Hello,

We sell science kits online and want to add a propeller-driven snap circuit car for children from seven years. The child joins a battery holder, a switch and a motor by hand into a working circuit on the car, switches on, and the propeller drives it across the floor. There is no steering. We expect to sell 50,000 a year. It is a cheap to middling product, so cost matters a great deal.

Its parts must also join the circuit sets our customers own. These use press studs with a 4.3 mm head and a 3.5 mm neck, on a 28 mm grid. A child should be able to part a joint with 15 N or less, without tools.

Our lesson sheets are written for 3 V, about 2 W and 5,900 rpm at the propeller on fresh cells. Use cells that any supermarket stocks. One set should last two hours, and the car should still move off on a smooth indoor floor when the cells are half spent.

To fit our parcel, the built car may be at most 240 mm long, 90 mm wide and 90 mm high, and weigh at most 200 g with cells. The packed kit must survive a 1 m drop.

Most returns of our present kits come from rough hands and wrong wiring. Please allow for a 50 N hand on the bare base, a 50 N thumb on any joint of the base, and a 15 N push when a wire is joined to the motor. The motor's mounting must take the toy standard's 0.34 N m. A cell put in backwards, a propeller held still or a short between the battery terminals must not burn anyone or ruin the kit. A finger that touches the running propeller must not be hurt.

How you make it, and who supplies the parts, is up to you.

Kind regards

**Design reasoning**

**Thrust is the scarce thing**

The car may weigh 200 g; I budget 170 g, or 1.67 N. On 2 mm axles in plastic holes, with friction of 0.3 and wheel radii of 20.5 and 15 mm, the bearings drag with about 1.67 × 0.3 × 0.058 = 0.03 N; with the floor I allow 0.035 N. The propeller must beat that on half-spent cells. At 3 V and 2 W the current is 0.66 A, so two hours take 1.3 Ah. AAA cells hold about 1.2 Ah at best, and less at this current. Two AA cells in series it is, although at 46 g they are over a quarter of the mass.

**Where the propeller can go**

A propeller at the nose would blow on the holder and motor behind it. I put it at the tail, where its jet leaves freely. The price is a shaded inlet: the motor's plate covers nearly half of the disc, about 30 mm ahead of it.

The axis is 42 mm above the floor. A ring of 68.5 mm then clears the floor by 7.8 mm and tops out at 76 mm. A bare propeller would be lighter, but its tips would pass a finger at over 20 m/s. The ring joins the three tips and shows a smooth edge to the side.

A gearbox could turn a larger, slower propeller, but the brief asks for 5,900 rpm, which a small motor reaches without gears. The propeller sits directly on the shaft of a 140-size motor. At 5,900 rpm it needs an estimated 1.3 mN m, against 1.4 rated. I estimate 0.09 N of thrust on fresh cells and 0.065 N on half-spent ones.

**Joints that carry both current and load**

The press studs are given, so I let them hold the modules as well. Screws or separate clips would add parts and a tool. Each terminal is a brass stud clinched through 2 mm of plastic, a 0.3 mm tag or strip and the floor of a bought 12 mm spring socket. Each level of the stack then adds 7.6 mm of height.

The holder stands on the two front lobes of the deck, 56 mm apart. One lead end sits on the right rear lobe. The switch bridges from that lead end to the holder's right stud, level because both supports are one module high. A second lead runs from the motor to the holder's left stud. The deck studs are not connected to each other, so the circuit exists only when the child completes it. Two feet under the holder's nose stop it from tipping on its single row of studs.

**A channel on two wheel sizes**

The chassis is an ABS channel, 197.5 × 44 × 12 mm with 2 mm walls. A flat plate would need more thickness for the same stiffness, and would have nowhere to carry the axles. With 50 N midway between the axles the bending moment is 50 × 147/4 = 1,840 N mm, which gives about 14 MPa at the flanges' edges, and at most about 28 at the round notch near there.

A thumb on a lobe acts 7 mm outside the flange's middle. The 350 N mm on a 16 mm strip of 2 mm deck gives 33 MPa, ignoring help from the deck alongside. ABS yields at about 40.

The same thumb on a rear lobe puts about 39 N on one wheel, 8.7 mm outside the axle's bearing. That is 340 N mm, or 430 MPa in a 2 mm rod. Soft C45 would bend, so the axles are hard-drawn wire, which yields above 500 MPa.

Large wheels roll more easily. The front ones are 41 mm and pass the holder's front edge by 1 mm. The same wheels at the rear would reach 41 mm high, into the motor's terminals, whose plate ends about 32 mm above the floor there. The rear wheels are therefore 30 mm.

**Holding the motor**

The motor is pressed into a sleeve on the yellow plate, over four crush ribs that absorb the spread in can diameter. A C-clip grips the can behind the sleeve and plugs into a cross-shaped slot in the deck. Friction alone could let a 15 N push on a lead end slide the motor forward, so a latch on the clip catches two teeth on the plate.

The 0.34 N m acts where the plug enters the deck. If its barbed legs gave no help, the core between their slits (about 9.9 mm³ of section modulus) would see 35 MPa, and over half as much again at the slits' 0.6 mm root radii. That is past the yield of ABS, so the core must be made thicker before release.

**Three mistakes a child will make**

- Backwards cell: the plus contact lies 0.4 mm behind plastic guides. A cell's nub reaches it; a flat end stops on the guides.
- Short circuit: a resettable protector, a flat strap above the holder's welded cover, sits between the cells and the holder's plus stud. A fuse would blow once and leave the sealed holder dead. The strap holds 1.2 A, or about 1 A at 40 °C, against 0.66 A in running. It trips at 2.7 A, and a short draws 4 to 7 A. The rest of the circuit has resistance too, so the motor starts at about 1.4 A, too briefly to trip it. A tripped strap can pass 100 °C, so its chip hangs 1 mm clear of the ABS above and below.
- Held propeller: the motor draws up to 1.4 A, too little to be sure of tripping the strap. The motor is ordered with a resettable 0.9 A protector beside its brush. It trips only once the winding has warmed it.

**Tools for 50,000 kits**

Printing or machining is too slow and dear at this volume. The plastic pieces are injection moulded, with draft and walls mostly of 1 to 2.5 mm. Only the chassis needs slides, for its axle holes. ABS suits the stiff pieces. The propeller is PP, which takes knocks, and the hub bushes are PP so that they slide on ABS. Studs are cold headed; tags, contacts and strips are stamped from brass. Motor, sockets, slide switch, protector strap and cells are bought.

**Wires, assembly and service**

The two visible leads are 1.3 mm thick. Their tags' ears grip the insulation, so a tug does not reach the solder. Thin wires inside the holder and switch are soldered before the covers are welded on.

The factory clinches the studs, passes the axles through the flanges and presses on the wheels. Clip and propeller go on the motor module, which then plugs into the deck. The child adds the holder, leads, switch and cells. Cells are changed from above. The motor unit comes off when the two barbs are pinched from below. The welded covers are not meant to be opened.

**Check against the brief**

- Size: met without the guard; 210 × 79 × 76 mm against 240 × 90 × 90, including the arched lead, which stands out beside the switch.
- Mass: met by budget, about 170 g with cells against 200. The guard must fit in what is left of both limits.
- Stud sizes: met, 4.3 mm head and 3.5 mm neck. Grid: met by the modules and the four lobes, at 2 × 28 mm. A spare stud at the nose would stand off it, and no joint of this car would use it, so there is none.
- Joints part at 15 N or less: to be tested; I estimate 6 N as a rule and 12 N on dry studs. Springs of 0.6 mm wire would hold dry studs at 20 N and miss the target. The sockets are ordered with 0.53 mm wire, which is about 40% softer: 20 × (0.53/0.6)^4 = 12 N. Their pull on dry studs and their hold on the modules must be tested.
- 3 V and supermarket cells: met, with two 1.5 V AA cells in series. About 2 W: to be tested. A winding of 1.7 ohm and 9,600 rpm free should draw (3 − 3 × 5,900/9,600)/1.7 = 0.68 A, or 2.0 W.
- 5,900 rpm and two hours: to be tested. At 45 °C the motor's protector holds 0.72 A, against 0.68 drawn; if it trips in running, it must be larger.
- Moving off on half-spent cells: to be tested. The estimated margin is 0.065 against 0.035 N, so carpet will probably stop the car. The nearly flat blades and shaded inlet cost thrust.
- 50 N on base and joints: to be tested. Deck and axles hold by calculation, at 33 and 430 MPa against 40 and 500, but the wheels' spokes have yet to be worked out.
- 15 N on the motor's terminals: to be worked out and tested at the latch, and at the plug, which the push also twists with 15 × 28 = 420 N mm.
- 0.34 N m on the mounting: not shown; to be tested once the clip's core is thicker.
- Backwards cell, and short across the holder's studs: provided for, to be tested, also for the heat of the tripped strap in the holder. A wire across the two cell contacts in the open tray bypasses the strap; a lid, or the strap between the cells, must be worked out.
- Held propeller: to be tested for heat before the protector trips.
- Finger safety: missed. The ring guards the tips, but the blades can be reached from ahead and from behind. A fixed guard on both sides must keep a child's fingers out. Its openings and its fixing have to be worked out; it will cost thrust, to be measured on half-spent cells.
- 1 m drop: to be tested in the final pack.
- Volume: met in moulding; at about 30 s a shot, 200,000 lead caps a year take 1,700 h in one cavity. Cost: not costed; quotes are needed first.

**Open blades**

The model below has no guard yet. It must be in before the car is released.

design.py (build123d, millimetres) builds the pieces and their assembly, and ends with product, the parts list, where each made piece names the folder of its shop programs. Part 1 of 2:

FILE: design.py
"""Propeller-driven press-stud circuit car: x across the car, y rearward from the front axle, z up from the floor."""

from math import asin, cos, degrees, radians, sin, sqrt, tan

from build123d import *


DRAFT = 1
LEAN = tan(radians(DRAFT))
WALL = 2  # deck, and the top of every module
STRIP = 0.3  # brass strip of sockets, tags and conductors

# Press studs: a bought 12 mm S-spring snap socket, and a rivet stud with the 4.3 head and 3.5 neck that it takes
GRID = 28
STUD_H, STUD_HEAD_D, STUD_NECK_D = 4.2, 4.3, 3.5
FLANGE_D, FLANGE_H, FLANGE_STEP_D, FLANGE_RIM_H, COLLAR_D, NECK_FOOT = 7, 0.9, 6, 0.65, 4.4, 1.5
NECK_TOP, HEAD_FOOT = 1.9, 2.7  # a ramp of 27 degrees: the spring's legs ride on it and draw the socket down, and it lets go when dry
CROWN_D, CROWN_FOOT = 2.8, 3.05  # a lead-in of 33 degrees, which spreads the legs
SHANK_D, SHANK_BORE, SHANK_SOLID = 2.6, 1.8, 1.4  # semi-tubular rivet shank
CLINCH_D, CLINCH_H = 3.7, 0.35
RIVET_HOLE = 2.7
GRIP = WALL + 2 * STRIP  # plastic, tag and socket floor
SOCKET_D, SOCKET_H, SOCKET_RIM_H, SOCKET_DROOP = 12.2, 4.4, 2.4, 0.6
CUP_D, CUP_BEND, RIM_BEND = 4.7, 0.4, 0.7
SOCKET_LAND_R = CUP_D / 2 + CUP_BEND + STRIP + 0.2
TICK_RINGS, TICK_W, TICK_DEEP = ((28, 3.7, 0.8), (40, 5, 0.6)), 0.35, 0.06  # two knurls on its face: count, radius and length
SNAP_WIRE, SNAP_Z, SNAP_RING_R, SNAP_BEND_R, SNAP_LEG_END = 0.53, 1.15, 5.2, 1, 3.3  # the ring has 0.3 to open inside the rim
SNAP_LEG_Y = 1.915  # drawn free: a seated stud spreads each leg by 0.2 (1 N), its head by 0.5 (2.3 N), and it pulls out at 4 N oiled, 6 as usual and 12 dry
SNAP_BEND_X = sqrt((SNAP_RING_R - SNAP_BEND_R) ** 2 - (SNAP_LEG_Y + SNAP_BEND_R) ** 2)
SNAP_MOUTH = degrees(asin((SNAP_LEG_Y + SNAP_BEND_R) / (SNAP_RING_R - SNAP_BEND_R)))
SNAP_SLOT_H, SNAP_SLOT_FLOOR = 0.8, 1.6  # each slot cuts right across the cup's wall, down to this far from the axis
SOCKET_TURN = 70  # between a terminal's tag and its spring's legs
SOCKET_DROP = WALL + STRIP + SOCKET_H  # from a module's top to its sockets' faces
LEVEL = SOCKET_DROP + FLANGE_H
TAG_D, TAG_W, TAG_REACH = 6.4, 0.8, 5.6
EAR_L, EAR_BEND, EAR_ROOM, EAR_SEAM = 1.5, 0.3, 0.8, 0.2  # as strain relief, the ears squeeze a lead to 78% of its section
EAR_REST = EAR_ROOM - 2 * EAR_BEND + radians(90) * (EAR_BEND + STRIP / 2) + (TAG_W - EAR_SEAM) / 2  # upright, before it is closed

# Chassis
NOSE_Y, TAIL_Y, CHASSIS_W, CHASSIS_H, DECK_Z = -30.5, 167, 44, 12, 24
LOBE_R, ROW_1 = 8, 67
ROW_2 = ROW_1 + 2 * GRID
END_HOLE_D, END_HOLE_X, END_HOLE_IN = 3.2, 14, 7.5
MID_HOLE_D, MID_HOLE_Y = 6, 4.5
CROSS_L, CROSS_W, NOSE_CROSS_YS = 10.5, 2, (-10.3, 19.5)
COMB_W, COMB_Y, COMB_BAR, COMB_L, COMB_SLOT = 14.5, -18.5, 3, 8, 2.4  # E-shaped cut-out in the nose
NOTCH_R, NOTCH_YS = 2.6, (-15.3, 71.2, 125.7)
NICK_L, NICK_H, NICK_Y, NICK_PITCH, NICKS = 1.8, 0.4, 31.5, 15.8, 6
SPARE_AXLE = (67.5, 18)
AXLE_HOLE, BOSS_D, BOSS_X = 2.3, 4.3, 23.8  # the holes pass the axle's knurl, and the bosses leave 1.4 of end play
LOBE_PAD_W = 12  # carries a thumb's push from the stud to the flange
SWELL_L, SWELL_T = 20, 1.2  # the flanges swell inward over the notches beside the lobes
SLOT_LIP_H, SLOT_LIP_T = 7, 1.3  # lengthens the motor clip's slot

# Wheels
FRONT_D, REAR_D, WHEEL_W, WHEELBASE, TRACK = 41, 30, 7, 147, 72
FRONT_RIM, REAR_RIM, FRONT_RIBS, REAR_RIBS, RIB_H = 2.6, 2, 120, 90, 0.35
SPOKES, SPOKE_T, WHEEL_DISH = 6, 2, 0.8
SPOKE_BEVEL_Z, SPOKE_BEVEL = 1.3, 25  # the spokes' edges, in degrees
FRONT_SPOKE = (6.8, (12.5, 2), 2.1)  # radius of the crotch, a point on the waist, half width at the rim
REAR_SPOKE = (4.8, (9, 1.6), 1.5)
HUB_D, HUB_L, DIMPLE_D, DIMPLE_DEEP = 5.6, 10.6, 2.4, 0.08  # the gate's scar lies in the dimple
BUSH_FLANGE_D, BUSH_FLANGE_H = 5, 0.9
BUSH_D, BUSH_L = 3.6, 2.4  # its spigot
AXLE_D, AXLE_CHAMFER = 2, 0.3
AXLE_L = TRACK - 2 * SPOKE_T  # its ends stop on the hubs' floors, which sets the end play
AXLE_KNURL_L = 9  # straight knurl at each end, raised to 2.2, which bites into hub and bush
PRESS, AXLE_PRESS = 0.08, 0.02  # interference of the plastic seats, and on an axle without its knurl
SPOKE_ANGLES = {"front left": 51, "front right": 14, "rear left": 55, "rear right": 40}

# Covers under the holder and the switch
SKIRT, COVER_T, LEDGE, COVER_PLAY, COVER_HOLE = 1.8, 1.2, 0.7, 0.15, 12.8
COVER_INSET = SKIRT - LEDGE + COVER_PLAY
RIDGE_W, RIDGE_H = 0.5, 0.3  # energy director of the ultrasonic weld
COVER_RIB_T, COVER_RIB_H, GATE_PAD_D = 0.9, 1, 3
SEAM_INSET, SEAM_W, SEAM_DEEP = 1.3, 0.4, 0.25  # the seam round the top of both, moulded as a groove

# Cell holder, about the middle of its terminal row
HOLDER_Z = DECK_Z + LEVEL
BASE_W, BASE_FRONT, BASE_REAR, BASE_H, BASE_R = 73, -46.1, 9, 6, 4
TRAY_W, TRAY_L, TRAY_H, TRAY_Y, TRAY_WALL = 60.4, 33.6, 12.6, -28.6, 1.7
WING_T = 1.2  # the long walls beside the scoops are leaves: with the ribs between the cells they give 12 N/mm at a lip
SCOOP_TOP, SCOOP_FOOT, SCOOP_SILL = 38.5, 26, 0.6
CELL_D, CELL_L, CELL_PITCH, CELL_NIP_D, CELL_NIP_H = 14.3, 50.3, 15.5, 5.1, 1.2  # IEC LR6 (AA)
BAY_X, BAY_L = TRAY_W / 2 - TRAY_WALL, TRAY_L - 2 * WING_T
CELL_YS = (TRAY_Y - CELL_PITCH / 2, TRAY_Y + CELL_PITCH / 2)
GUIDE_GAP, GUIDE_T, GUIDE_W, GUIDE_H, GUIDE_MID_W = 1, 1, 2.5, 12.1, 6
DIVIDER_T, DIVIDER_H, BRIDGE_RIB_H = 1.3, 3, 7
LIP_X, LIP_W, LIP_Z, LIP_REACH, LIP_WINDOW = 20.3, 2.4, 10.8, 1.45, 2.2  # they leave 13.6 for LR6 cells of 13.7 to 14.5 to snap through
CONTACT_T, CONTACT_W, CONTACT_H = 0.4, 13.6, 11
PIP_D, PIP_H = 2.1, 1.2  # it lies 0.4 behind the guides: LR6's shortest nub of 1 reaches it, a reversed cell doesn't
TAB_W, TAB_FOLD, TAB_BEND, TAB_SLOT = 3, 2.8, 0.4, 1.2
CELL_SPRING_D, CELL_SPRING_WIRE, CELL_SPRING_COILS, CELL_SPRING_FREE = 5.8, 0.6, 3.5, 7.6  # 8 N, and 5 on the shortest cell
CELL_SPRING_L = 2 * (BAY_X - CONTACT_T) - PIP_H - CELL_L
STRAP_L, STRAP_W, STRAP_T, STRAP_CHIP_L, STRAP_LEAD_T = 22, 5, 0.8, 11, 0.2  # resettable protector under the floor
STRAP_X, STRAP_DROP = 20.5, 0.6  # one lead lies under the plus contact's tab; the hot chip hangs 1 mm clear of floor and cover
PIN_D, PIN_L, PIN_HOLE, PIN_HEAD_D, PIN_HEAD_H = 1.2, 3.6, 1.4, 2, 0.4  # pins of bought parts, staked under the plastic
FOOT_D, FOOT_X, FOOT_Y = 4, 15, -40  # the holder's nose stands on the deck

# Switch module
SWITCH_Z = DECK_Z + 2 * LEVEL
SWITCH_W, SWITCH_H = 20, 6.5
SLIDE_X, SLIDE_L, SLIDE_W, SLIDE_H = 5, 12.8, 6, 3.3
KNOB, KNOB_H, SLIDE_TRAVEL = 3, 3.6, 3
SLIDE_PIN_PITCH, SLIDE_LUG_Y, SLIDE_FRAME_T, SHOE_W, SHOE_L, SHOE_H, SHOE_PLAY = 3, 5.4, 0.5, 4, 8, 1.6, 0.1
SHOE_DROP = SLIDE_FRAME_T + SHOE_PLAY / 2 + SHOE_H  # from the frame's top to the shoe's sole
EYE_D, EYE_PITCH = 2.5, 21
FOLD_GAP = 0.15  # between the frame's folded ends and its sides

# Motor module
MOTOR_Y, MOTOR_Z = 140.5, 42  # the motor's back, on the plate's rear face
PLATE_L, PLATE_W, PLATE_T, PLATE_MID_L, PLATE_MID_W, PLATE_STEP_L, PLATE_STEP_R = 73, 20.5, 2.5, 43, 26, 2, 2
SLEEVE_D, SLEEVE_L = 24, 12.3  # its end stops on the clip
CRUSH_RIBS, CRUSH_W, CRUSH_H, CRUSH_PRESS = 4, 0.5, 0.3, 0.3  # they grip a can of 20.9 to 21.1, which the bore clears
RECESS_L, RECESS_W, RECESS_DEEP, TAB_WINDOW = 18, 6, 0.8, 1.8
CONDUCTOR_W, CONDUCTOR_LEG, CONDUCTOR_BEND = 3.2, 2, 0.3
CONDUCTOR_LEAN, SOLDER_GAP = 10, 0.15  # the leg leans back from the motor's tab, in degrees, which leads the tab in by 0.4
MOTOR_D, MOTOR_L, MOTOR_STEP_D, MOTOR_STEP_L, CAN_T = 21, 25, 17, 3.3, 0.6  # 140-size motor
MOTOR_BOSS_D, MOTOR_BOSS_L, SHAFT_D, SHAFT_L, SHAFT_PLAY = 6.2, 1.7, 2, 8.1, 0.05
SHAFT_END = MOTOR_L + MOTOR_BOSS_L + SHAFT_L  # ordered with a straight knurl, which is not drawn
VENT_D, VENT_PITCH, LANCE_W, LANCE_L, LANCE_Z = 2, 11.5, 1, 4, 18  # holes in the can's nose, and the lances that locate its magnets
TERMINAL_X, TERMINAL_W, TERMINAL_L = 8, 2, 2
PTC_W, PTC_T = 4, 0.5  # resettable thermal protector, between one tab and its brush
END_CAP_L, END_CAP_T = 3, 1.2
MAGNET_R, MAGNET_Z, MAGNET_L, MAGNET_ARC = 7.2, 8, 12, 130
POLES, STACK_D, STACK_Z, STACK_L, TOOTH_W, SHOE_T = 3, 13.6, 9.5, 9, 2, 1
COIL_R, COIL_L, COIL_T, SPINDLE_D = 3.6, 3, 1.7, 3.4
COMMUTATOR_D, COMMUTATOR_Z, COMMUTATOR_L, LEAF_Z, LEAF_W, LEAF_T = 4, 2, 4, 3.3, 1.6, 0.2
CLIP_Y, CLIP_L, CLIP_D, CLIP_MOUTH, STEM_W, STEM_WALL = 158, 10, 25.8, 70, 5.5, 1.3  # the mouth in degrees
CLIP_LAND = 5.8  # the straight part of its bore
CLIP_PINCH = 0.5  # moulded so much smaller than the can: each jaw presses with about 4 N
JAW_T, JAW_RIB_W, JAW_FROM, JAW_ARC = 1.5, 3, -25, 67  # between its solid root and its tip each jaw is a ribbed leaf; in degrees
STEM_WEB_W, PLUG_PLAY, LEG_T, LEG_SLIT, LEG_ROOT = 13, 0.1, 1.5, 1.2, 0.5
BARB, BARB_L, BARB_PLAY = 0.5, 2.5, 0.2  # pinched from below to take the motor unit off
# A T-shaped latch runs from the clip under the sleeve. Two teeth on the plate flank its neck against roll, and catch behind its ears.
LATCH_T, LATCH_GAP, LATCH_PLAY, LATCH_EAR_L = 1.6, 0.1, 0.15, 3.2  # pressed down to take the motor out
KEEL_T, KEEL_L, CATCH_H, CATCH_Z, CATCH_L = 2, 10, 1, 1.5, 4  # the teeth stand on two keels
LATCH_TOP = -PLATE_MID_W / 2 - LATCH_GAP
CATCH_REACH = CLIP_Y - MOTOR_Y - CATCH_Z + LATCH_PLAY  # from the clip's middle to the latch's ears
NECK_HALF = STEM_WEB_W / 2 + CATCH_REACH * LEAN * 2.2
KEEL_X, KEEL_LEAN = NECK_HALF + LATCH_PLAY, 3 * LEAN

# Propeller
RING_Y, RING_D, RING_L, RING_T = 170, 68.5, 8, 1.2
PROP_HUB_D, PROP_HUB_FRONT, PROP_HUB_REAR, PROP_HUB_WALL = 11.5, -1, 9.5, 1.3
PROP_BOSS_D, PROP_BOSS_FRONT, PROP_RIB_T, PROP_CORE_D = 4.4, -0.8, 1, 1.2
BLADES, BLADE_RISE, BLADE_T, BLADE_CAMBER = 3, 5.8, 1.3, 0.35
BLADE_ROWS = ((PROP_BOSS_D / 2, 9), (30.5, 10.8), (31.7, 11.3), (RING_D / 2, 15))  # radius and width; the tip blends into the ring
BLADE_ANGLE, RPM = 20, 5900

# Leads
CAP_D, CAP_H, CAP_WALL, LEAD_D, WIRE_D = 14.5, 3.6, 1.3, 1.3, 1
NOTCH_PINCH, NOTCH_MOUTH = 0.2, 2  # the cap's notch grips the lead behind the ears, and flares to ease its bend
LEAD_Z = -(WALL + STRIP + EAR_ROOM / 2)


def outline(*corners):
    """A closed sketch through corners (x, y), or (x, y, radius) where they are round."""
    with BuildSketch(mode=Mode.PRIVATE) as shape:
        Polygon(*[c[:2] for c in corners], align=None)
        for x, y, *radius in corners:
            if radius:
                fillet(shape.vertices().sort_by_distance((x, y))[0], radius[0])
    face = shape.sketch.face()
    return Sketch([face if face.normal_at().Z > 0 else -face])


def cross(length, width):
    with BuildSketch(mode=Mode.PRIVATE) as shape:
        Rectangle(length, width)
        Rectangle(width, length)
    return shape.sketch


def at_height(edges, z):
    return edges.filter_by(lambda e: abs(e.bounding_box().min.Z - z) < 1e-3 and abs(e.bounding_box().max.Z - z) < 1e-3)


# ---------------------------------------------------------------- press studs


def stud_top(*neck):
    """Corners of a stud's half section, from its crown over the neck to its flange's underside."""
    head, step, flange = STUD_HEAD_D / 2, FLANGE_STEP_D / 2, FLANGE_D / 2
    return [(0, STUD_H), (CROWN_D / 2, STUD_H, 0.9), (head, CROWN_FOOT, 0.8), *neck, (COLLAR_D / 2, FLANGE_H, 0.2),
            (step, FLANGE_H, 0.15), (step, FLANGE_RIM_H), (flange, FLANGE_RIM_H, 0.45), (flange, 0), (SHANK_D / 2, 0)]


def stud_profile(clinched):
    """Half section: head, neck and flange above z = 0, the rivet shank below."""
    neck, shank, bore = STUD_NECK_D / 2, SHANK_D / 2, SHANK_BORE / 2
    top = stud_top((STUD_HEAD_D / 2, HEAD_FOOT), (neck, NECK_TOP), (neck, NECK_FOOT), (COLLAR_D / 2, NECK_FOOT, 0.25))
    if clinched:
        end = -GRIP - CLINCH_H
        tail = [(shank, -GRIP), (CLINCH_D / 2, -GRIP), (CLINCH_D / 2, end, 0.2), (bore, end)]
    else:
        end = -GRIP - CLINCH_H * (CLINCH_D**2 - SHANK_BORE**2) / (SHANK_D**2 - SHANK_BORE**2)
        tail = [(shank, end), (bore, end)]
    return outline(*top, *tail, (bore, -SHANK_SOLID - 0.3), (0, -SHANK_SOLID))


def make_stud(clinched=True):
    with BuildPart() as stud:
        revolve(Plane.XZ * stud_profile(clinched), Axis.Z)
    return stud.part


def make_socket():
    """Drawn shell; its face is on z = 0, and two slots let the spring's legs into the cup."""
    cup, rim, land = CUP_D / 2, SOCKET_D / 2, SOCKET_LAND_R
    front = [(0, SOCKET_H - STRIP), (cup, SOCKET_H - STRIP, CUP_BEND), (cup, 0, CUP_BEND + STRIP), (land, 0), (rim, SOCKET_DROOP, RIM_BEND + STRIP), (rim, SOCKET_RIM_H)]
    back = [(rim - STRIP, SOCKET_RIM_H), (rim - STRIP, SOCKET_DROOP * 0.9 + STRIP, RIM_BEND), (land, STRIP), (cup + STRIP, STRIP, CUP_BEND),
            (cup + STRIP, SOCKET_H, CUP_BEND + STRIP), (0, SOCKET_H)]
    slope = SOCKET_DROOP / (rim - land)
    with BuildPart() as socket:
        revolve(Plane.XZ * outline(*front, *back), Axis.Z)
        for count, radius, length in TICK_RINGS:
            inner, outer = radius - length / 2, radius + length / 2
            tick = outline(*[(r, (r - land) * slope + z) for r, z in ((inner, -0.2), (outer, -0.2), (outer, TICK_DEEP), (inner, TICK_DEEP))])
            extrude([place * (Plane.XZ * tick).face() for place in PolarLocations(0, count)], TICK_W / 2, both=True, mode=Mode.SUBTRACT)
        Hole(RIVET_HOLE / 2)
        with BuildSketch(Plane.XY.offset(SNAP_Z - SNAP_WIRE / 2)):  # the legs bear on the slots' lower edges
            Circle(land)
            Rectangle(SOCKET_D, 2 * SNAP_SLOT_FLOOR, mode=Mode.SUBTRACT)
        extrude(amount=SNAP_SLOT_H, mode=Mode.SUBTRACT)
    return socket.part


def make_socket_spring():
    """An open ring whose ends turn in as two parallel legs."""
    mouth_x, mouth_y = SNAP_RING_R * cos(radians(SNAP_MOUTH)), SNAP_RING_R * sin(radians(SNAP_MOUTH))
    with BuildPart() as spring:
        with BuildLine():
            Line((-SNAP_LEG_END, SNAP_LEG_Y), (SNAP_BEND_X, SNAP_LEG_Y))
            TangentArc((SNAP_BEND_X, SNAP_LEG_Y), (mouth_x, mouth_y), tangent=(1, 0))
            ThreePointArc((mouth_x, mouth_y), (-SNAP_RING_R, 0), (mouth_x, -mouth_y))
            TangentArc((SNAP_BEND_X, -SNAP_LEG_Y), (mouth_x, -mouth_y), tangent=(1, 0))
            Line((SNAP_BEND_X, -SNAP_LEG_Y), (-SNAP_LEG_END, -SNAP_LEG_Y))
        with BuildSketch(Plane.YZ.offset(-SNAP_LEG_END)):
            with Locations((SNAP_LEG_Y, 0)):
                Circle(SNAP_WIRE / 2)
        sweep()
    return spring.part


def eyed_strip(width, reach):
    """An eye for a stud's shank, with a tail along x."""
    with BuildSketch(mode=Mode.PRIVATE) as shape:
        Circle(TAG_D / 2)
        Rectangle(reach, width, align=(Align.MIN, Align.CENTER))
        fillet(shape.vertices().filter_by(lambda v: abs(abs(v.Y) - width / 2) < 1e-3), 0.4)
        Circle(RIVET_HOLE / 2, mode=Mode.SUBTRACT)
    return shape.sketch


def make_solder_tag(closed=True):
    """Its back is on z = 0. The strands are soldered along the tail and a quarter round the eye, and two ears close over the insulation."""
    inner, outer, outside = TAG_W / 2 + EAR_BEND, TAG_W / 2 + EAR_BEND + STRIP, EAR_BEND + STRIP
    if closed:
        roof = STRIP + EAR_ROOM
        tip = [(outer, roof + STRIP, outside), (EAR_SEAM / 2, roof + STRIP), (EAR_SEAM / 2, roof), (inner, roof, EAR_BEND)]
    else:
        tip = [(outer, outside + EAR_REST), (inner, outside + EAR_REST)]
    with BuildPart() as tag:
        with BuildSketch():
            Circle(TAG_D / 2)
            Rectangle(TAG_REACH, TAG_W, align=(Align.MIN, Align.CENTER))
            Circle(RIVET_HOLE / 2, mode=Mode.SUBTRACT)
        extrude(amount=STRIP)
        extrude(Plane.YZ.offset(TAG_REACH) * outline((0, 0), (outer, 0, outside), *tip, (inner, STRIP, EAR_BEND), (0, STRIP)), -EAR_L)
        mirror(about=Plane.XZ)
    return tag.part


def make_lead_cap():
    """Its top is on z = 0; the lead leaves along x through a notch in the skirt."""
    outer, inner = CAP_D / 2, CAP_D / 2 - CAP_WALL
    with BuildPart() as cap:
        revolve(Plane.XZ * outline((0, 0), (outer - CAP_H * LEAN, 0, 0.6), (outer, -CAP_H), (inner, -CAP_H),
                                   (inner - (CAP_H - WALL) * LEAN, -WALL, 0.3), (0, -WALL)), Axis.Z)
        Hole(RIVET_HOLE / 2)
        for x, width in ((inner - 0.5, LEAD_D - NOTCH_PINCH), (outer - CAP_WALL / 2, LEAD_D - NOTCH_PINCH), (outer, NOTCH_MOUTH)):
            with BuildSketch(Plane.YZ.offset(x)):
                with Locations((0, LEAD_Z - LEAD_D / 2)):
                    SlotCenterToCenter(LEAD_D, width, rotation=90)
        loft(ruled=True, mode=Mode.SUBTRACT)
    return cap.part


# ---------------------------------------------------------------- chassis and wheels

AXLE_SEATS = ((0, FRONT_D / 2), (WHEELBASE, REAR_D / 2))
DECK_STUDS = [(x, y) for y in (ROW_1, ROW_2) for x in (GRID, -GRID)]


def make_chassis():
    under, foot = DECK_Z - WALL, DECK_Z - CHASSIS_H
    length, middle = TAIL_Y - NOSE_Y, (TAIL_Y + NOSE_Y) / 2
    with BuildPart() as chassis:
        # deck with four lobes
        with BuildSketch(Plane.XY.offset(under)):
            with Locations((0, middle)):
                RectangleRounded(CHASSIS_W, length, 0.8)
            with Locations((0, ROW_1), (0, ROW_2)):
                SlotCenterToCenter(2 * GRID, 2 * LOBE_R)
        extrude(amount=WALL)
        fillet(at_height(chassis.edges(), DECK_Z), 0.5)
        # flanges
        with BuildSketch(Plane.XY.offset(under)):
            with Locations((0, middle)), GridLocations(CHASSIS_W - WALL, 0, 2, 1):
                RectangleRounded(WALL, length, 0.8)
        extrude(amount=foot - under, taper=DRAFT)
        for side in (1, -1):
            root = side * (CHASSIS_W / 2 - WALL)
            cove = outline((root - side * 1.5, under), (root, under, 0.6), (root + side * 1.5 * LEAN, under - 1.5), (root + side, under - 1.5), (root + side, under + 0.5), (root - side * 1.5, under + 0.5))
            extrude(Plane.XZ.offset(-middle) * cove, length / 2 - 1, both=True)
            swell = outline((root + side * 0.8, -SWELL_L / 2), (root - side * SWELL_T, -NOTCH_R), (root - side * SWELL_T, NOTCH_R), (root + side * 0.8, SWELL_L / 2))
            for y in NOTCH_YS[1:]:
                extrude(Pos(0, y, under) * swell, foot - under, taper=DRAFT)
        with BuildSketch(Plane.YZ):
            with Locations(*[(y, foot) for y in NOTCH_YS]):
                Circle(NOTCH_R)
            with Locations(*[(NICK_Y + k * NICK_PITCH, foot) for k in range(NICKS)]):
                Rectangle(NICK_L, 2 * NICK_H)
        extrude(amount=CHASSIS_W, both=True, mode=Mode.SUBTRACT)
        # axle bearings
        for side in (1, -1):
            with BuildSketch(Plane.YZ.offset(side * (CHASSIS_W - WALL) / 2)):
                with Locations(*AXLE_SEATS):
                    Circle(BOSS_D / 2)
            extrude(amount=side * (BOSS_X - (CHASSIS_W - WALL) / 2), taper=DRAFT)
        with BuildSketch(Plane.YZ):
            with Locations(*AXLE_SEATS, SPARE_AXLE):
                Circle(AXLE_HOLE / 2)
        extrude(amount=CHASSIS_W, both=True, mode=Mode.SUBTRACT)
        chamfer(chassis.edges().filter_by(GeomType.CIRCLE).filter_by(
            lambda e: abs(e.radius - AXLE_HOLE / 2) < 1e-3 and abs(abs(e.arc_center.X) - BOSS_X) < 1e-3), 0.3)
        # pads for the studs' clinch, and the lip under the motor clip's slot
        with BuildSketch(Plane.XY.offset(under)):
            with Locations((0, ROW_1), (0, ROW_2)):
                SlotCenterToCenter(2 * GRID, LOBE_PAD_W)
                Rectangle(CHASSIS_W - WALL, LOBE_PAD_W, mode=Mode.SUBTRACT)
        extrude(amount=WALL - GRIP)
        extrude(Pos(0, CLIP_Y, under) * cross(CROSS_L + 2 * SLOT_LIP_T, CROSS_W + 2 * SLOT_LIP_T), -SLOT_LIP_H, taper=DRAFT)
        extrude(Pos(0, CLIP_Y, under) * cross(CROSS_L, CROSS_W), -SLOT_LIP_H, taper=-DRAFT * 0.6, mode=Mode.SUBTRACT)
        # holes and slots in the deck
        with BuildSketch(Plane.XY.offset(DECK_Z)):
            with Locations(*DECK_STUDS):
                Circle(RIVET_HOLE / 2)
            with Locations((0, middle)), GridLocations(2 * END_HOLE_X, length - 2 * END_HOLE_IN, 2, 2):
                Circle(END_HOLE_D / 2)
            with Locations((0, MID_HOLE_Y)):
                Circle(MID_HOLE_D / 2)
            with Locations(*[(0, y) for y in (*NOSE_CROSS_YS, CLIP_Y)]):
                add(cross(CROSS_L, CROSS_W))
            with Locations((0, COMB_Y)):
                RectangleRounded(COMB_W, COMB_BAR, 0.5, align=(Align.CENTER, Align.MAX))
                with GridLocations((COMB_W - COMB_SLOT) / 2, 0, 3, 1):
                    RectangleRounded(COMB_SLOT, COMB_L, 0.8, align=(Align.CENTER, Align.MAX))
        extrude(amount=-GRIP, mode=Mode.SUBTRACT)
    return chassis.part


def tread(radius, ribs):
    """The outline of a wheel with fine crosswise ribs."""
    corners = []
    for k in range(ribs):
        for step, r in ((-0.15, radius), (0.15, radius), (0.5, radius - RIB_H)):
            angle = radians(360 * (k + step) / ribs)
            corners.append((r * cos(angle), r * sin(angle)))
    return outline(*corners)


def wheel_window(spoke, rim_r):
    """The opening between the spoke along x and the next one."""
    between = Plane(origin=(0, 0, 0), z_dir=(-sin(radians(180 / SPOKES)), cos(radians(180 / SPOKES)), 0))
    crotch_r, waist, half_width = spoke
    crotch = Vector(crotch_r, 0).rotate(Axis.Z, 180 / SPOKES)
    end = Vector(sqrt(rim_r**2 - half_width**2), half_width)
    with BuildSketch(mode=Mode.PRIVATE) as window:
        with BuildLine():
            side = ThreePointArc(crotch, waist, end)
            other = mirror(side, between)
            RadiusArc(end, other.edge().vertices().sort_by_distance((0, 0))[-1], -rim_r)
        make_face()
        fillet(window.vertices(), 0.5)
    return window.sketch


def wheel(diameter, rim, ribs, spoke):
    """Its outer face is on z = 0, and the hub points inboard along z."""
    radius, rim_r, hub_r = diameter / 2, diameter / 2 - rim, HUB_D / 2
    bore, seat, seat_z = (AXLE_D - AXLE_PRESS) / 2, (BUSH_D - PRESS) / 2, HUB_L - BUSH_L - 0.2
    window = wheel_window(spoke, rim_r - 0.02)
    with BuildPart() as bevel:
        extrude(Pos(0, 0, SPOKE_BEVEL_Z) * window, SPOKE_BEVEL_Z, dir=(0, 0, -1), taper=-SPOKE_BEVEL)
        Cylinder(rim_r - 0.02, WHEEL_W, mode=Mode.INTERSECT)
    with BuildPart() as part:
        loft([tread(radius - WHEEL_W * LEAN / 1.5, ribs), Pos(0, 0, WHEEL_W) * tread(radius, ribs)], ruled=True)
        # bevelled shoulder and dished face
        revolve(Plane.XZ * outline((radius - 0.9, -0.1), (radius + 0.5, -0.1), (radius + 0.5, 1)), Axis.Z, mode=Mode.SUBTRACT)
        revolve(Plane.XZ * outline((hub_r, 0), (rim_r + 0.4, 0), (rim_r, 0.4), (rim_r, WHEEL_DISH)), Axis.Z, mode=Mode.SUBTRACT)
        revolve(Plane.XZ * outline((0, 0), (DIMPLE_D / 2, 0), (DIMPLE_D / 2 - DIMPLE_DEEP, DIMPLE_DEEP), (0, DIMPLE_DEEP)), Axis.Z, mode=Mode.SUBTRACT)
        # hollow behind the spokes
        revolve(Plane.XZ * outline((0, SPOKE_T), (hub_r, SPOKE_T), (rim_r, SPOKE_T + WHEEL_DISH, 0.6),
                                   (rim_r + WHEEL_W * LEAN, WHEEL_W), (0, WHEEL_W)), Axis.Z, mode=Mode.SUBTRACT)
        # hub, with a bore for the axle and a seat for the bush
        revolve(Plane.XZ * outline((bore, SPOKE_T), (hub_r + 1, SPOKE_T - 0.5), (hub_r + 1, SPOKE_T), (hub_r, SPOKE_T, 0.8), (hub_r - HUB_L * LEAN, HUB_L),
                                   (seat + 0.3, HUB_L), (seat, HUB_L - 0.3), (seat, seat_z), (bore + 0.3, seat_z), (bore, seat_z - 0.3)), Axis.Z)
        with BuildSketch():
            with PolarLocations(0, SPOKES):
                add(window)
        extrude(amount=WHEEL_W, mode=Mode.SUBTRACT)
        with PolarLocations(0, SPOKES):
            add(bevel.part, mode=Mode.SUBTRACT)
    return part.part


def make_front_wheel():
    return wheel(FRONT_D, FRONT_RIM, FRONT_RIBS, FRONT_SPOKE)


def make_rear_wheel():
    return wheel(REAR_D, REAR_RIM, REAR_RIBS, REAR_SPOKE)


def make_hub_bush():
    """Its flange stands on z = 0, against the hub's end, and takes the side thrust on the chassis."""
    bore, outer = (AXLE_D - AXLE_PRESS) / 2, BUSH_D / 2
    with BuildPart() as bush:
        revolve(Plane.XZ * outline((bore, -BUSH_L), (outer - 0.3, -BUSH_L), (outer, 0.3 - BUSH_L), (outer, 0), (BUSH_FLANGE_D / 2, 0),
                                   (BUSH_FLANGE_D / 2, BUSH_FLANGE_H, 0.3), (bore + 0.3, BUSH_FLANGE_H), (bore, BUSH_FLANGE_H - 0.3)), Axis.Z)
    return bush.part


def make_axle():
    with BuildPart() as axle:
        Cylinder(AXLE_D / 2, AXLE_L)
        chamfer(axle.edges().filter_by(GeomType.CIRCLE), AXLE_CHAMFER)
    return axle.part


# ---------------------------------------------------------------- cell holder


def base_plan(inset):
    with BuildSketch(mode=Mode.PRIVATE) as plan:
        with Locations((0, (BASE_FRONT + BASE_REAR) / 2)):
            RectangleRounded(BASE_W - 2 * inset, BASE_REAR - BASE_FRONT - 2 * inset, BASE_R - inset)
    return plan.sketch


def seam(plan):
    with BuildSketch(mode=Mode.PRIVATE) as ring:
        add(plan(SEAM_INSET))
        add(plan(SEAM_INSET + SEAM_W), mode=Mode.SUBTRACT)
    return ring.sketch


def weld_ridge(plan):
    """The ridge round a cover's inner face."""
    with BuildPart(mode=Mode.PRIVATE) as ridge:
        extrude(Pos(0, 0, COVER_T) * plan(COVER_INSET), RIDGE_H, taper=30)
        extrude(Pos(0, 0, COVER_T) * plan(COVER_INSET + RIDGE_W), RIDGE_H, taper=-30, mode=Mode.SUBTRACT)
    return ridge.part


def make_holder_body():
    """The top of its base is on z = 0, and its terminals are on the x axis."""
    guide_x, rib_x = BAY_X - GUIDE_GAP - GUIDE_T / 2, LIP_X - LIP_W / 2
    with BuildPart() as body:
        # base, open below, with a ledge for the cover
        extrude(Pos(0, 0, -BASE_H) * base_plan(0), BASE_H, taper=DRAFT)
        fillet(at_height(body.edges(), 0), 0.5)
        extrude(Pos(0, 0, -BASE_H) * base_plan(SKIRT), BASE_H - WALL, taper=DRAFT, mode=Mode.SUBTRACT)
        fillet(at_height(body.edges(), -WALL), 0.5)
        extrude(Pos(0, 0, -BASE_H) * base_plan(SKIRT - LEDGE), COVER_T + RIDGE_H, mode=Mode.SUBTRACT)
        with BuildSketch():
            add(seam(base_plan))
            with Locations((0, TRAY_Y)):
                Rectangle(TRAY_W, TRAY_L, mode=Mode.SUBTRACT)
        extrude(amount=-SEAM_DEEP, mode=Mode.SUBTRACT)
        # tray
        with BuildSketch():
            with Locations((0, TRAY_Y)):
                RectangleRounded(TRAY_W, TRAY_L, 0.6)
        extrude(amount=TRAY_H, taper=DRAFT * 0.6)
        with BuildSketch():
            with Locations((0, TRAY_Y)):
                Rectangle(2 * BAY_X, BAY_L)
        extrude(amount=TRAY_H, taper=-DRAFT * 0.6, mode=Mode.SUBTRACT)
        # finger scoops in both long walls
        top, foot = SCOOP_TOP / 2, SCOOP_FOOT / 2
        scoop = outline((-foot, SCOOP_SILL, 1), (foot, SCOOP_SILL, 1), (top, TRAY_H, 2), (top + 3, TRAY_H), (top + 3, TRAY_H + 1),
                        (-top - 3, TRAY_H + 1), (-top - 3, TRAY_H), (-top, TRAY_H, 2))
        extrude(Plane.XZ.offset(-TRAY_Y) * scoop, TRAY_L / 2 + 1, both=True, mode=Mode.SUBTRACT)
        # guides for the contacts, and the ribs between the cells; the left rib runs on to the wall and parts plus from minus
        with BuildSketch():
            with Locations((0, TRAY_Y)):
                with GridLocations(2 * guide_x, BAY_L - GUIDE_W + 0.6, 2, 2):
                    Rectangle(GUIDE_T, GUIDE_W + 0.6)
                with GridLocations(2 * guide_x, 0, 2, 1):
                    Rectangle(GUIDE_T, GUIDE_MID_W)
            for start, end in ((rib_x, BAY_X + 0.6), (-guide_x, -rib_x)):
                with Locations((start, TRAY_Y)):
                    Rectangle(end - start, DIVIDER_T, align=(Align.MIN, Align.CENTER))
        extrude(amount=GUIDE_H, taper=DRAFT * 0.6)
        for start, end, height in ((-guide_x, guide_x, DIVIDER_H), (-BAY_X - 0.6, -guide_x, BRIDGE_RIB_H)):
            with BuildSketch():
                with Locations((start, TRAY_Y)):
                    Rectangle(end - start, DIVIDER_T, align=(Align.MIN, Align.CENTER))
            extrude(amount=height, taper=DRAFT * 0.6)
        # retaining lips at the leaves' free corners, each over a window in the floor
        wall = BAY_L / 2
        lip = outline((wall, 0), (wall + 0.5, 0), (wall + 0.5, GUIDE_H), (wall + 0.1, GUIDE_H), (wall - LIP_REACH, LIP_Z + 0.3),
                      (wall - LIP_REACH, LIP_Z), (wall - 0.1, LIP_Z - 1.2))
        for angle in (0, 180):
            for x in (LIP_X, -LIP_X):
                extrude(Pos(0, TRAY_Y) * Rot(0, 0, angle) * (Plane.YZ.offset(x) * lip), LIP_W / 2, both=True)
        with BuildSketch():
            with Locations((0, TRAY_Y)), GridLocations(2 * LIP_X, BAY_L - LIP_WINDOW, 2, 2):
                Rectangle(LIP_W + LIP_WINDOW / 2, LIP_WINDOW)
        extrude(amount=-WALL - 0.5, mode=Mode.SUBTRACT)
        # holes for the studs and the contacts' tabs
        with BuildSketch():
            with GridLocations(2 * GRID, 0, 2, 1):
                Circle(RIVET_HOLE / 2)
            with Locations((0, TRAY_Y)), GridLocations(2 * BAY_X - TAB_SLOT, CELL_PITCH, 2, 2):
                Rectangle(TAB_SLOT, TAB_W + 0.2)
        extrude(amount=-WALL, mode=Mode.SUBTRACT)
        fillet(at_height(body.edges(), -WALL).filter_by(Axis.Y).filter_by(lambda e: abs(abs(e.center().X) - BAY_X) < 1e-3), TAB_BEND)
    return body.part


def make_holder_cover():
    """Its underside is on z = 0."""
    foot_h = LEVEL - BASE_H
    with BuildPart() as cover:
        extrude(base_plan(COVER_INSET), COVER_T)
        add(weld_ridge(base_plan))
        with GridLocations(2 * GRID, 0, 2, 1):
            Hole(COVER_HOLE / 2)
        with GridLocations(BASE_W, 0, 2, 1):  # the holes run out to the edge
            Box(COVER_HOLE / 2, COVER_HOLE / 2, 3 * COVER_T, mode=Mode.SUBTRACT)
        with Locations((0, (BASE_FRONT + BASE_REAR) / 2, COVER_T)):
            Cylinder(GATE_PAD_D / 2, RIDGE_H, align=(Align.CENTER, Align.CENTER, Align.MIN))
        with BuildSketch():
            with Locations((FOOT_X, FOOT_Y), (-FOOT_X, FOOT_Y)):
                Circle(FOOT_D / 2)
        extrude(amount=-foot_h, taper=DRAFT)
        with BuildSketch(Plane.XY.offset(COVER_T)):
            with Locations((FOOT_X, FOOT_Y), (-FOOT_X, FOOT_Y)):
                Circle(FOOT_D / 2 - 1.1)
        extrude(amount=-foot_h, taper=DRAFT, mode=Mode.SUBTRACT)
    return cover.part


TAB_L = WALL + radians(90) * (TAB_BEND + CONTACT_T / 2) - TAB_BEND + TAB_FOLD  # before it is folded


def contact(places, folded):
    """A plate with a pip and a tab at each place; its back is on z = 0, its foot on the x axis."""
    width = places[-1] - places[0] + CONTACT_W
    pip_r, foot_r = PIP_D / 2, PIP_D / 2 + PIP_H
    with BuildPart() as plate:
        with BuildSketch():
            RectangleRounded(width, CONTACT_H, 1, align=(Align.CENTER, Align.MIN))
            if len(places) > 1:  # a slit for the rib between the cells
                SlotCenterToCenter(2 * BRIDGE_RIB_H, CELL_PITCH - CONTACT_W, rotation=90, mode=Mode.SUBTRACT)
            with Locations(*[(x, 0) for x in places]):
                Rectangle(TAB_W, WALL - TAB_BEND if folded else TAB_L, align=(Align.CENTER, Align.MAX))
        extrude(amount=CONTACT_T)
        with Locations(*[(x, CELL_D / 2, CONTACT_T) for x in places]):
            Cone(foot_r, pip_r, PIP_H, align=(Align.CENTER, Align.CENTER, Align.MIN))
        with Locations(*[(x, CELL_D / 2, 0) for x in places]):
            Cone(foot_r, pip_r, PIP_H, align=(Align.CENTER, Align.CENTER, Align.MIN), mode=Mode.SUBTRACT)
        if folded:
            root, under, tip = TAB_BEND - WALL, -WALL - CONTACT_T, -TAB_BEND - TAB_FOLD
            fold = outline((root + 0.1, 0), (-WALL, 0, TAB_BEND), (-WALL, tip), (under, tip), (under, CONTACT_T, TAB_BEND + CONTACT_T), (root + 0.1, CONTACT_T))
            for x in places:
                extrude(Plane.YZ.offset(x) * fold, TAB_W / 2, both=True)
    return plate.part


def make_cell_contact(folded=True):
    return contact([0], folded)


def make_bridge_contact(folded=True):
    return contact([-CELL_PITCH / 2, CELL_PITCH / 2], folded)


def make_cell_spring():
    with BuildPart() as spring:
        with BuildSketch():
            Circle(CELL_SPRING_D / 2)
            Circle(CELL_SPRING_D / 2 - CELL_SPRING_WIRE, mode=Mode.SUBTRACT)
        extrude(amount=CELL_SPRING_L)
    return spring.part


def make_cell():
    radius, shoulder = CELL_D / 2, CELL_L - CELL_NIP_H
    with BuildPart() as cell:
        revolve(Plane.XZ * outline((0, 0), (radius, 0, 0.5), (radius, shoulder, 0.5), (CELL_NIP_D / 2, shoulder), (CELL_NIP_D / 2, CELL_L), (0, CELL_L)), Axis.Z)
    return cell.part


def make_holder_ptc():
    """A polymer chip between two flat leads along x; the lead toward x has its top on z = 0, and steps down to the chip."""
    end, chip, top, foot = STRAP_L / 2, STRAP_CHIP_L / 2, -STRAP_DROP, -STRAP_DROP - STRAP_T
    side = outline((end, 0), (chip + 1, 0), (chip + 1 - STRAP_DROP, top), (-chip, top), (-chip, foot + STRAP_LEAD_T), (-end, foot + STRAP_LEAD_T), (-end, foot),
                   (chip, foot), (chip, top - STRAP_LEAD_T), (chip + 1.1 - STRAP_DROP, top - STRAP_LEAD_T), (chip + 1.1, -STRAP_LEAD_T), (end, -STRAP_LEAD_T))
    with BuildPart() as strap:
        extrude(Plane.XZ * side, STRAP_W / 2, both=True)
    return strap.part


# ---------------------------------------------------------------- switch module


def switch_plan(inset):
    with BuildSketch(mode=Mode.PRIVATE) as plan:
        SlotCenterToCenter(2 * GRID, SWITCH_W - 2 * inset, rotation=90)
    return plan.sketch


def make_switch_body():
    """Its top is on z = 0, and its studs are on the y axis."""
    with BuildPart() as body:
        extrude(Pos(0, 0, -SWITCH_H) * switch_plan(0), SWITCH_H, taper=DRAFT)
        fillet(at_height(body.edges(), 0), 0.6)
        extrude(Pos(0, 0, -SWITCH_H) * switch_plan(SKIRT), SWITCH_H - WALL, taper=DRAFT, mode=Mode.SUBTRACT)
        fillet(at_height(body.edges(), -WALL), 0.6)
        extrude(Pos(0, 0, -SWITCH_H) * switch_plan(SKIRT - LEDGE), COVER_T + RIDGE_H, mode=Mode.SUBTRACT)
        extrude(seam(switch_plan), -SEAM_DEEP, mode=Mode.SUBTRACT)
        with BuildSketch():
            with GridLocations(0, 2 * GRID, 1, 2):
                Circle(RIVET_HOLE / 2)
            with Locations((SLIDE_X, 0)):
                with GridLocations(0, EYE_PITCH, 1, 2):
                    Circle(EYE_D / 2)
                with GridLocations(0, 2 * SLIDE_LUG_Y, 1, 2):
                    Circle(PIN_HOLE / 2)
                SlotCenterToCenter(2 * SLIDE_PIN_PITCH, PIN_D + 0.4, rotation=90)
        extrude(amount=-WALL, mode=Mode.SUBTRACT)
    return body.part


def make_switch_cover():
    """Its underside is on z = 0; a rib stiffens it."""
    with BuildPart() as cover:
        extrude(switch_plan(COVER_INSET), COVER_T)
        add(weld_ridge(switch_plan))
        with GridLocations(0, 2 * GRID, 1, 2):
            Hole(COVER_HOLE / 2)
        with BuildSketch(Plane.XY.offset(COVER_T)):
            SlotCenterToCenter(GRID, COVER_RIB_T, rotation=90)
        extrude(amount=COVER_RIB_H, taper=DRAFT)
    return cover.part


def make_switch_case():
    """The slide switch's frame stands on z = 0, with three pins and two fixing lugs below."""
    with BuildPart() as case:
        Box(SLIDE_W, SLIDE_L, SLIDE_H, align=(Align.CENTER, Align.CENTER, Align.MIN))
        fillet(at_height(case.edges(), SLIDE_H), 0.4)
        with Locations((0, 0, SLIDE_H)):
            Box(KNOB + 2 * SHOE_PLAY, KNOB + SLIDE_TRAVEL, SLIDE_FRAME_T, align=(Align.CENTER, Align.CENTER, Align.MAX), mode=Mode.SUBTRACT)
        with Locations((0, 0, SLIDE_H - SLIDE_FRAME_T)):
            Box(SHOE_W + 2 * SHOE_PLAY, SHOE_L + SLIDE_TRAVEL + 4 * SHOE_PLAY, SHOE_H + SHOE_PLAY, align=(Align.CENTER, Align.CENTER, Align.MAX), mode=Mode.SUBTRACT)
        with GridLocations(SLIDE_W, SLIDE_L - SLIDE_FRAME_T, 2, 2):
            Box(SLIDE_FRAME_T, FOLD_GAP, SLIDE_H, align=(Align.CENTER, Align.CENTER, Align.MIN), mode=Mode.SUBTRACT)
        with GridLocations(0, SLIDE_PIN_PITCH, 1, 3):
            Box(0.9, 0.4, PIN_L, align=(Align.CENTER, Align.CENTER, Align.MAX))
        with GridLocations(0, 2 * SLIDE_LUG_Y, 1, 2):
            Cylinder(PIN_D / 2, WALL, align=(Align.CENTER, Align.CENTER, Align.MAX))
            with Locations((0, 0, -WALL)):
                Cylinder(PIN_HEAD_D / 2, PIN_HEAD_H, align=(Align.CENTER, Align.CENTER, Align.MAX))
    return case.part


def make_switch_slider():
    """Its shoe stands on z = 0."""
    with BuildPart() as slider:
        Box(KNOB, KNOB, SHOE_DROP + KNOB_H, align=(Align.CENTER, Align.CENTER, Align.MIN))
        fillet(at_height(slider.edges(), SHOE_DROP + KNOB_H), 0.3)
        Box(SHOE_W, SHOE_L, SHOE_H, align=(Align.CENTER, Align.CENTER, Align.MIN))
    return slider.part


# ---------------------------------------------------------------- motor module and propeller


def keels():
    """Two ribs under the sleeve, in the motor plate's frame; each has a tooth below the plate's edge, with a ramp behind it."""
    edge, tip = PLATE_MID_W / 2, PLATE_MID_W / 2 + CATCH_H
    side = outline((0, -0.5), (edge - 0.5 * KEEL_LEAN, -0.5), (edge + CATCH_Z * KEEL_LEAN, CATCH_Z), (tip, CATCH_Z), (tip - CATCH_L * LEAN, CATCH_Z + CATCH_L),
                   (edge - 0.5, KEEL_L), (0, KEEL_L))
    with BuildPart(mode=Mode.PRIVATE) as ribs:
        with BuildSketch(Plane.XY.offset(-0.5)):
            with Locations((0, edge)), GridLocations(2 * KEEL_X + KEEL_T, 0, 2, 1):
                Rectangle(KEEL_T, edge)
        extrude(amount=KEEL_L + 0.5, taper=DRAFT * 0.6)
        extrude(Plane.YZ * side, edge, both=True, mode=Mode.INTERSECT)
        Hole(SLEEVE_D / 2 - 0.5, depth=SLEEVE_L)
    return ribs.part

def make_motor_plate():
    """Its rear face is on z = 0, with the sleeve toward z and the sockets on the other side."""
    bore, outer = (MOTOR_D - CRUSH_PRESS) / 2, SLEEVE_D / 2
    with BuildPart() as plate:
        with BuildSketch():
            SlotOverall(PLATE_L, PLATE_W)
            step = [((PLATE_MID_L - PLATE_STEP_L) / 2, PLATE_MID_W / 2, PLATE_STEP_R), ((PLATE_MID_L + PLATE_STEP_L) / 2, PLATE_W / 2, PLATE_STEP_R), (PLATE_L / 2 - PLATE_W / 2, PLATE_W / 2)]
            end = step + [(x, -y, *radius) for x, y, *radius in reversed(step)]
            add(outline(*end, *[(-x, -y, *radius) for x, y, *radius in end]))
        extrude(amount=-PLATE_T)
        fillet(at_height(plate.edges(), 0) + at_height(plate.edges(), -PLATE_T), 0.5)
        # sleeve, a seat for a 21 mm motor can
        lean = SLEEVE_L * LEAN * 0.6
        revolve(Plane.XZ * outline((bore + CRUSH_H, -0.5), (outer + 0.45, -0.5), (outer + 0.45, 0), (outer + lean, 0, 0.3), (outer, SLEEVE_L, 0.3),
                                   (bore + CRUSH_H + lean + 0.3, SLEEVE_L), (bore + CRUSH_H + lean, SLEEVE_L - 0.3)), Axis.Z)
        rib = outline((bore, 0), (bore + 0.7, 0), (bore + 0.7, SLEEVE_L - 0.4), (bore, SLEEVE_L - 2.4))
        for k in range(CRUSH_RIBS):
            revolve(Rot(0, 0, (k + 0.5) * 360 / CRUSH_RIBS) * (Plane.XZ * rib), Axis.Z, degrees(CRUSH_W / bore))
        add(keels())
        # grooves for the strips, and the recess round the motor's boss
        with BuildSketch(Plane.XY.offset(-PLATE_T)):
            Rectangle(2 * GRID, CONDUCTOR_W + 0.2)
            with GridLocations(2 * GRID, 0, 2, 1):
                Circle(TAG_D / 2 + 0.2)
        extrude(amount=PLATE_T - WALL, mode=Mode.SUBTRACT)
        with BuildSketch(Plane.XY.offset(-PLATE_T)):
            Rectangle(RECESS_L, RECESS_W)
        extrude(amount=RECESS_DEEP, mode=Mode.SUBTRACT)
        with BuildSketch():
            Circle(MOTOR_BOSS_D / 2 + 0.1)
            with GridLocations(2 * GRID, 0, 2, 1):
                Circle(RIVET_HOLE / 2)
            with GridLocations(RECESS_L - TAB_WINDOW, 0, 2, 1):
                Rectangle(TAB_WINDOW, RECESS_W)
        extrude(amount=-PLATE_T, mode=Mode.SUBTRACT)
    return plate.part


CONDUCTOR_REACH = GRID - TERMINAL_X - STRIP / 2 - SOLDER_GAP  # from the stud to the outside of the bend


def make_motor_strip():
    """Its eye lies on z = 0; the far end turns up to the motor's tab."""
    outside = CONDUCTOR_BEND + STRIP
    knee = Vector(CONDUCTOR_REACH - outside, outside)
    tip_out, tip_in = [tuple(knee + Vector(r, CONDUCTOR_LEG - outside).rotate(Axis.Z, CONDUCTOR_LEAN))[:2] for r in (outside, CONDUCTOR_BEND)]
    heel = tan(radians(45 + CONDUCTOR_LEAN / 2))
    with BuildPart() as strip:
        extrude(eyed_strip(CONDUCTOR_W, knee.X - 0.5), STRIP)
        leg = outline((knee.X - 1, 0), (knee.X + outside * heel, 0, outside), tip_out, tip_in, (knee.X + CONDUCTOR_BEND * heel, STRIP, CONDUCTOR_BEND), (knee.X - 1, STRIP))
        extrude(Plane.XZ * leg, CONDUCTOR_W / 2, both=True)
    return strip.part


def make_motor_can():
    """Drawn can with the front bush; the motor's back is on z = 0."""
    outer, step, boss, bore = MOTOR_D / 2, MOTOR_STEP_D / 2, MOTOR_BOSS_D / 2, (SHAFT_D + SHAFT_PLAY) / 2
    shoulder, nose = MOTOR_L - MOTOR_STEP_L, MOTOR_L + MOTOR_BOSS_L
    with BuildPart() as can:
        revolve(Plane.XZ * outline((outer - CAN_T, 0), (outer - 0.3, 0), (outer, 0.3), (outer, shoulder, 0.8), (step, shoulder), (step, MOTOR_L, 1), (boss, MOTOR_L),
                                   (boss, nose, 0.4), (bore, nose), (bore, MOTOR_L - 1.5), (boss - CAN_T, MOTOR_L - 1.5), (boss - CAN_T, MOTOR_L - CAN_T),
                                   (step - CAN_T, MOTOR_L - CAN_T), (step - CAN_T, shoulder - CAN_T), (outer - CAN_T, shoulder - CAN_T)), Axis.Z)
        with GridLocations(0, VENT_PITCH, 1, 2):
            Hole(VENT_D / 2)
        with Locations((0, 0, LANCE_Z)), GridLocations(MOTOR_D, 0, 2, 1):
            Box(3 * CAN_T, LANCE_W, LANCE_L, mode=Mode.SUBTRACT)
    return can.part


def make_motor_end_cap():
    outer, boss, bore = MOTOR_D / 2 - CAN_T, MOTOR_BOSS_D / 2, (SHAFT_D + SHAFT_PLAY) / 2
    with BuildPart() as cap:
        revolve(Plane.XZ * outline((bore, -MOTOR_BOSS_L), (boss, -MOTOR_BOSS_L, 0.3), (boss, 0), (outer, 0), (outer, END_CAP_L), (outer - 1, END_CAP_L),
                                   (outer - 1, END_CAP_T), (2, END_CAP_T), (2, COMMUTATOR_Z - 0.2), (bore, COMMUTATOR_Z - 0.2)), Axis.Z)
        with GridLocations(2 * TERMINAL_X, 0, 2, 1):
            Box(STRIP, TERMINAL_W, 2 * END_CAP_L, mode=Mode.SUBTRACT)
    return cap.part


def make_motor_tab():
    """A solder tab through the end cap."""
    with BuildPart() as tab:
        with Locations((TERMINAL_X, 0, -TERMINAL_L)):
            Box(STRIP, TERMINAL_W, TERMINAL_L + LEAF_Z + LEAF_W, align=(Align.CENTER, Align.CENTER, Align.MIN))
    return tab.part


def make_motor_brush():
    """A leaf that lies on the commutator, with its foot on a tab's inner face."""
    foot, leaf_y = TERMINAL_X - STRIP / 2, COMMUTATOR_D / 2 + 0.02
    with BuildPart() as brush:
        leaf = outline((foot - LEAF_T, -TERMINAL_W / 2), (foot, -TERMINAL_W / 2), (foot, leaf_y + LEAF_T), (-1.5, leaf_y + LEAF_T), (-1.5, leaf_y), (foot - LEAF_T, leaf_y))
        extrude(Pos(0, 0, LEAF_Z) * leaf, LEAF_W)
    return brush.part


def make_motor_ptc():
    """A polymer chip on a tab's inner face, where the winding warms it."""
    with BuildPart() as chip:
        with Locations((TERMINAL_X - STRIP / 2, 0, LEAF_Z)):
            Box(PTC_T, PTC_W, PTC_W, align=(Align.MAX, Align.CENTER, Align.CENTER))
    return chip.part


def make_motor_magnet():
    with BuildPart() as magnet:
        section = outline((MAGNET_R, MAGNET_Z), (MOTOR_D / 2 - CAN_T, MAGNET_Z), (MOTOR_D / 2 - CAN_T, MAGNET_Z + MAGNET_L), (MAGNET_R, MAGNET_Z + MAGNET_L))
        revolve(Rot(0, 0, -MAGNET_ARC / 2) * (Plane.XZ * section), Axis.Z, MAGNET_ARC)
    return magnet.part


def make_motor_rotor():
    """Shaft, commutator, three laminated poles, and the spindle whose end bears on the front bush."""
    with BuildPart() as rotor:
        with BuildSketch(Plane.XY.offset(STACK_Z)):
            Circle(STACK_D / 2)
            Circle(STACK_D / 2 - SHOE_T, mode=Mode.SUBTRACT)
            with PolarLocations(STACK_D / 2, POLES, 180 / POLES):
                Rectangle(3 * SHOE_T, TOOTH_W, mode=Mode.SUBTRACT)
            with PolarLocations(0, POLES):
                Rectangle((STACK_D - SHOE_T) / 2, TOOTH_W, align=(Align.MIN, Align.CENTER))
        extrude(amount=STACK_L)
        for diameter, z0, z1 in ((SHAFT_D, -MOTOR_BOSS_L - 0.6, SHAFT_END), (COMMUTATOR_D, COMMUTATOR_Z, COMMUTATOR_Z + COMMUTATOR_L),
                                 (SPINDLE_D, COMMUTATOR_Z + COMMUTATOR_L, MOTOR_L - MOTOR_BOSS_L)):
            with Locations((0, 0, z0)):
                Cylinder(diameter / 2, z1 - z0, align=(Align.CENTER, Align.CENTER, Align.MIN))
        ends = rotor.edges().filter_by(GeomType.CIRCLE).sort_by(Axis.Z)
        chamfer([ends[0], ends[-1]], AXLE_CHAMFER)
    return rotor.part


def make_motor_coil():
    """The winding round the pole along x."""
    with BuildPart() as coil:
        with BuildSketch(Plane.YZ.offset(COIL_R)):
            with Locations((0, STACK_Z + STACK_L / 2)):
                RectangleRounded(TOOTH_W + 2 * COIL_T, STACK_L + 2 * COIL_T, COIL_T)
                Rectangle(TOOTH_W, STACK_L, mode=Mode.SUBTRACT)
        extrude(amount=COIL_L / 2, both=True)
    return coil.part


def latch():
    """A flat leaf along z, as wide as the clip's web, with a T-shaped head."""
    top, tip, ear = LATCH_TOP, CATCH_REACH + LATCH_EAR_L, KEEL_X + KEEL_T + 1
    lean = tip * LEAN * 0.55
    side = [(STEM_WEB_W / 2, 0), (NECK_HALF, CATCH_REACH), (ear, CATCH_REACH), (ear - LATCH_EAR_L * LEAN, tip, 0.8)]
    with BuildPart(mode=Mode.PRIVATE) as leaf:
        extrude(Plane.YZ * outline((top, 0), (top - lean, tip, 0.5), (top - LATCH_T + lean, tip), (top - LATCH_T, 0)), ear, both=True)
        extrude(Plane.XZ * outline(*side, *[(-x, *rest) for x, *rest in reversed(side)]), CLIP_D, both=True, mode=Mode.INTERSECT)
    return leaf.part


def make_motor_clip():
    """A C-clip for a can on the z axis, with a latch for the motor plate, on a stem along -y that ends in a cross-shaped plug with two barbed legs."""
    bore, outer, half, drop = (MOTOR_D - CLIP_PINCH) / 2, (CLIP_D - CLIP_PINCH) / 2, CLIP_L / 2, MOTOR_Z - DECK_Z
    arm, root = (CROSS_L - PLUG_PLAY) / 2, (CROSS_W - PLUG_PLAY) / 2
    catch = -(drop + WALL + SLOT_LIP_H + BARB_PLAY)
    end, saddle = catch - BARB_L, -MOTOR_D / 2
    with BuildPart() as clip:
        # the plug's blade, with a lead-in
        tip = root - (arm - root) * LEAN * 0.6
        side = [(tip, -arm), (root, -root), (root, root), (tip, arm)]
        extrude(Plane.XZ.offset(drop - 0.1) * outline(*side, *[(-x, -y) for x, y in side]), 0.1 - drop - end)
        chamfer(clip.faces().sort_by(Axis.Y)[0].edges(), 0.4)
        # web across it, with shoulders on the deck and the legs
        leg, stub, barb = arm - LEG_T, arm - LEG_T - LEG_SLIT, CROSS_L / 2 + BARB
        side = [(STEM_WEB_W / 2, saddle + 0.5), (STEM_WEB_W / 2, -drop), (arm, -drop), (arm, catch), (barb, catch), (barb, catch - 0.4), (arm - 0.3, end),
                (leg, end), (leg, -drop - LEG_ROOT, 0.6), (stub, -drop - LEG_ROOT, 0.6), (stub, end + 1), (stub - 0.5, end + 0.5)]
        extrude(outline((0, saddle - 1), *side, *[(-x, *rest) for x, *rest in reversed(side)]), root, both=True)
        # jaws, whose saddle lies under the can
        jaws = outline((bore + 0.4, -half), (outer - half * LEAN, -half, 0.5), (outer, 0), (outer - half * LEAN, half, 0.5),
                       (bore + 0.4, half), (bore + 0.1, half - 0.5), (bore, CLIP_LAND / 2), (bore, -CLIP_LAND / 2), (bore + 0.1, 0.5 - half))
        revolve(Pos(0, saddle + bore) * (Plane.XZ * jaws), Axis((0, saddle + bore, 0), (0, 0, 1)))
        mouth = CLIP_D * tan(radians(CLIP_MOUTH / 2))
        extrude(outline((0, 0), (mouth, CLIP_D), (-mouth, CLIP_D)), half, both=True, taper=-DRAFT, mode=Mode.SUBTRACT)
        with BuildSketch(mode=Mode.PRIVATE) as relief:
            for start in (JAW_FROM, 180 - JAW_FROM - JAW_ARC):
                SlotArc(Edge.make_circle(bore, Plane.XY, start, start + JAW_ARC), 2 * (outer - JAW_T - bore))
        for face in (1, -1):
            extrude(Pos(0, saddle + bore, face * half) * relief.sketch, half - JAW_RIB_W / 2, dir=(0, 0, -face), taper=DRAFT, mode=Mode.SUBTRACT)
        # stem and latch; the stem is cored out from behind
        with BuildSketch():
            with Locations((0, -drop)):
                Rectangle(STEM_W, drop + saddle - 1, align=(Align.CENTER, Align.MIN))
        extrude(amount=half - 0.3, both=True, taper=DRAFT * 0.6)
        add(latch())
        for z, wall in ((-half, STEM_WALL), (half - WALL, STEM_WALL + CLIP_L * LEAN)):
            with BuildSketch(Plane.XY.offset(z)):
                with Locations((0, -(drop + CLIP_D / 2) / 2 + STEM_WALL / 2)):
                    RectangleRounded(STEM_W - 2 * wall, drop - CLIP_D / 2 + STEM_WALL - 2 * wall, 0.5)
        loft(mode=Mode.SUBTRACT)
    return clip.part


def blade_section(radius, width):
    """A thin cambered blade across the x axis; its leading edge is at -y and lies forward."""
    low, high = (RING_L - BLADE_RISE - BLADE_T) / 2, (RING_L + BLADE_RISE - BLADE_T) / 2
    middle = (low + high) / 2 - BLADE_CAMBER
    with BuildSketch(Plane.YZ.offset(radius), mode=Mode.PRIVATE) as section:
        with BuildLine():
            ThreePointArc((-width / 2, low), (0, middle), (width / 2, high))
            Line((width / 2, high), (width / 2, high + BLADE_T))
            ThreePointArc((width / 2, high + BLADE_T), (0, middle + BLADE_T), (-width / 2, low + BLADE_T))
            Line((-width / 2, low + BLADE_T), (-width / 2, low))
        make_face()
    return section.sketch
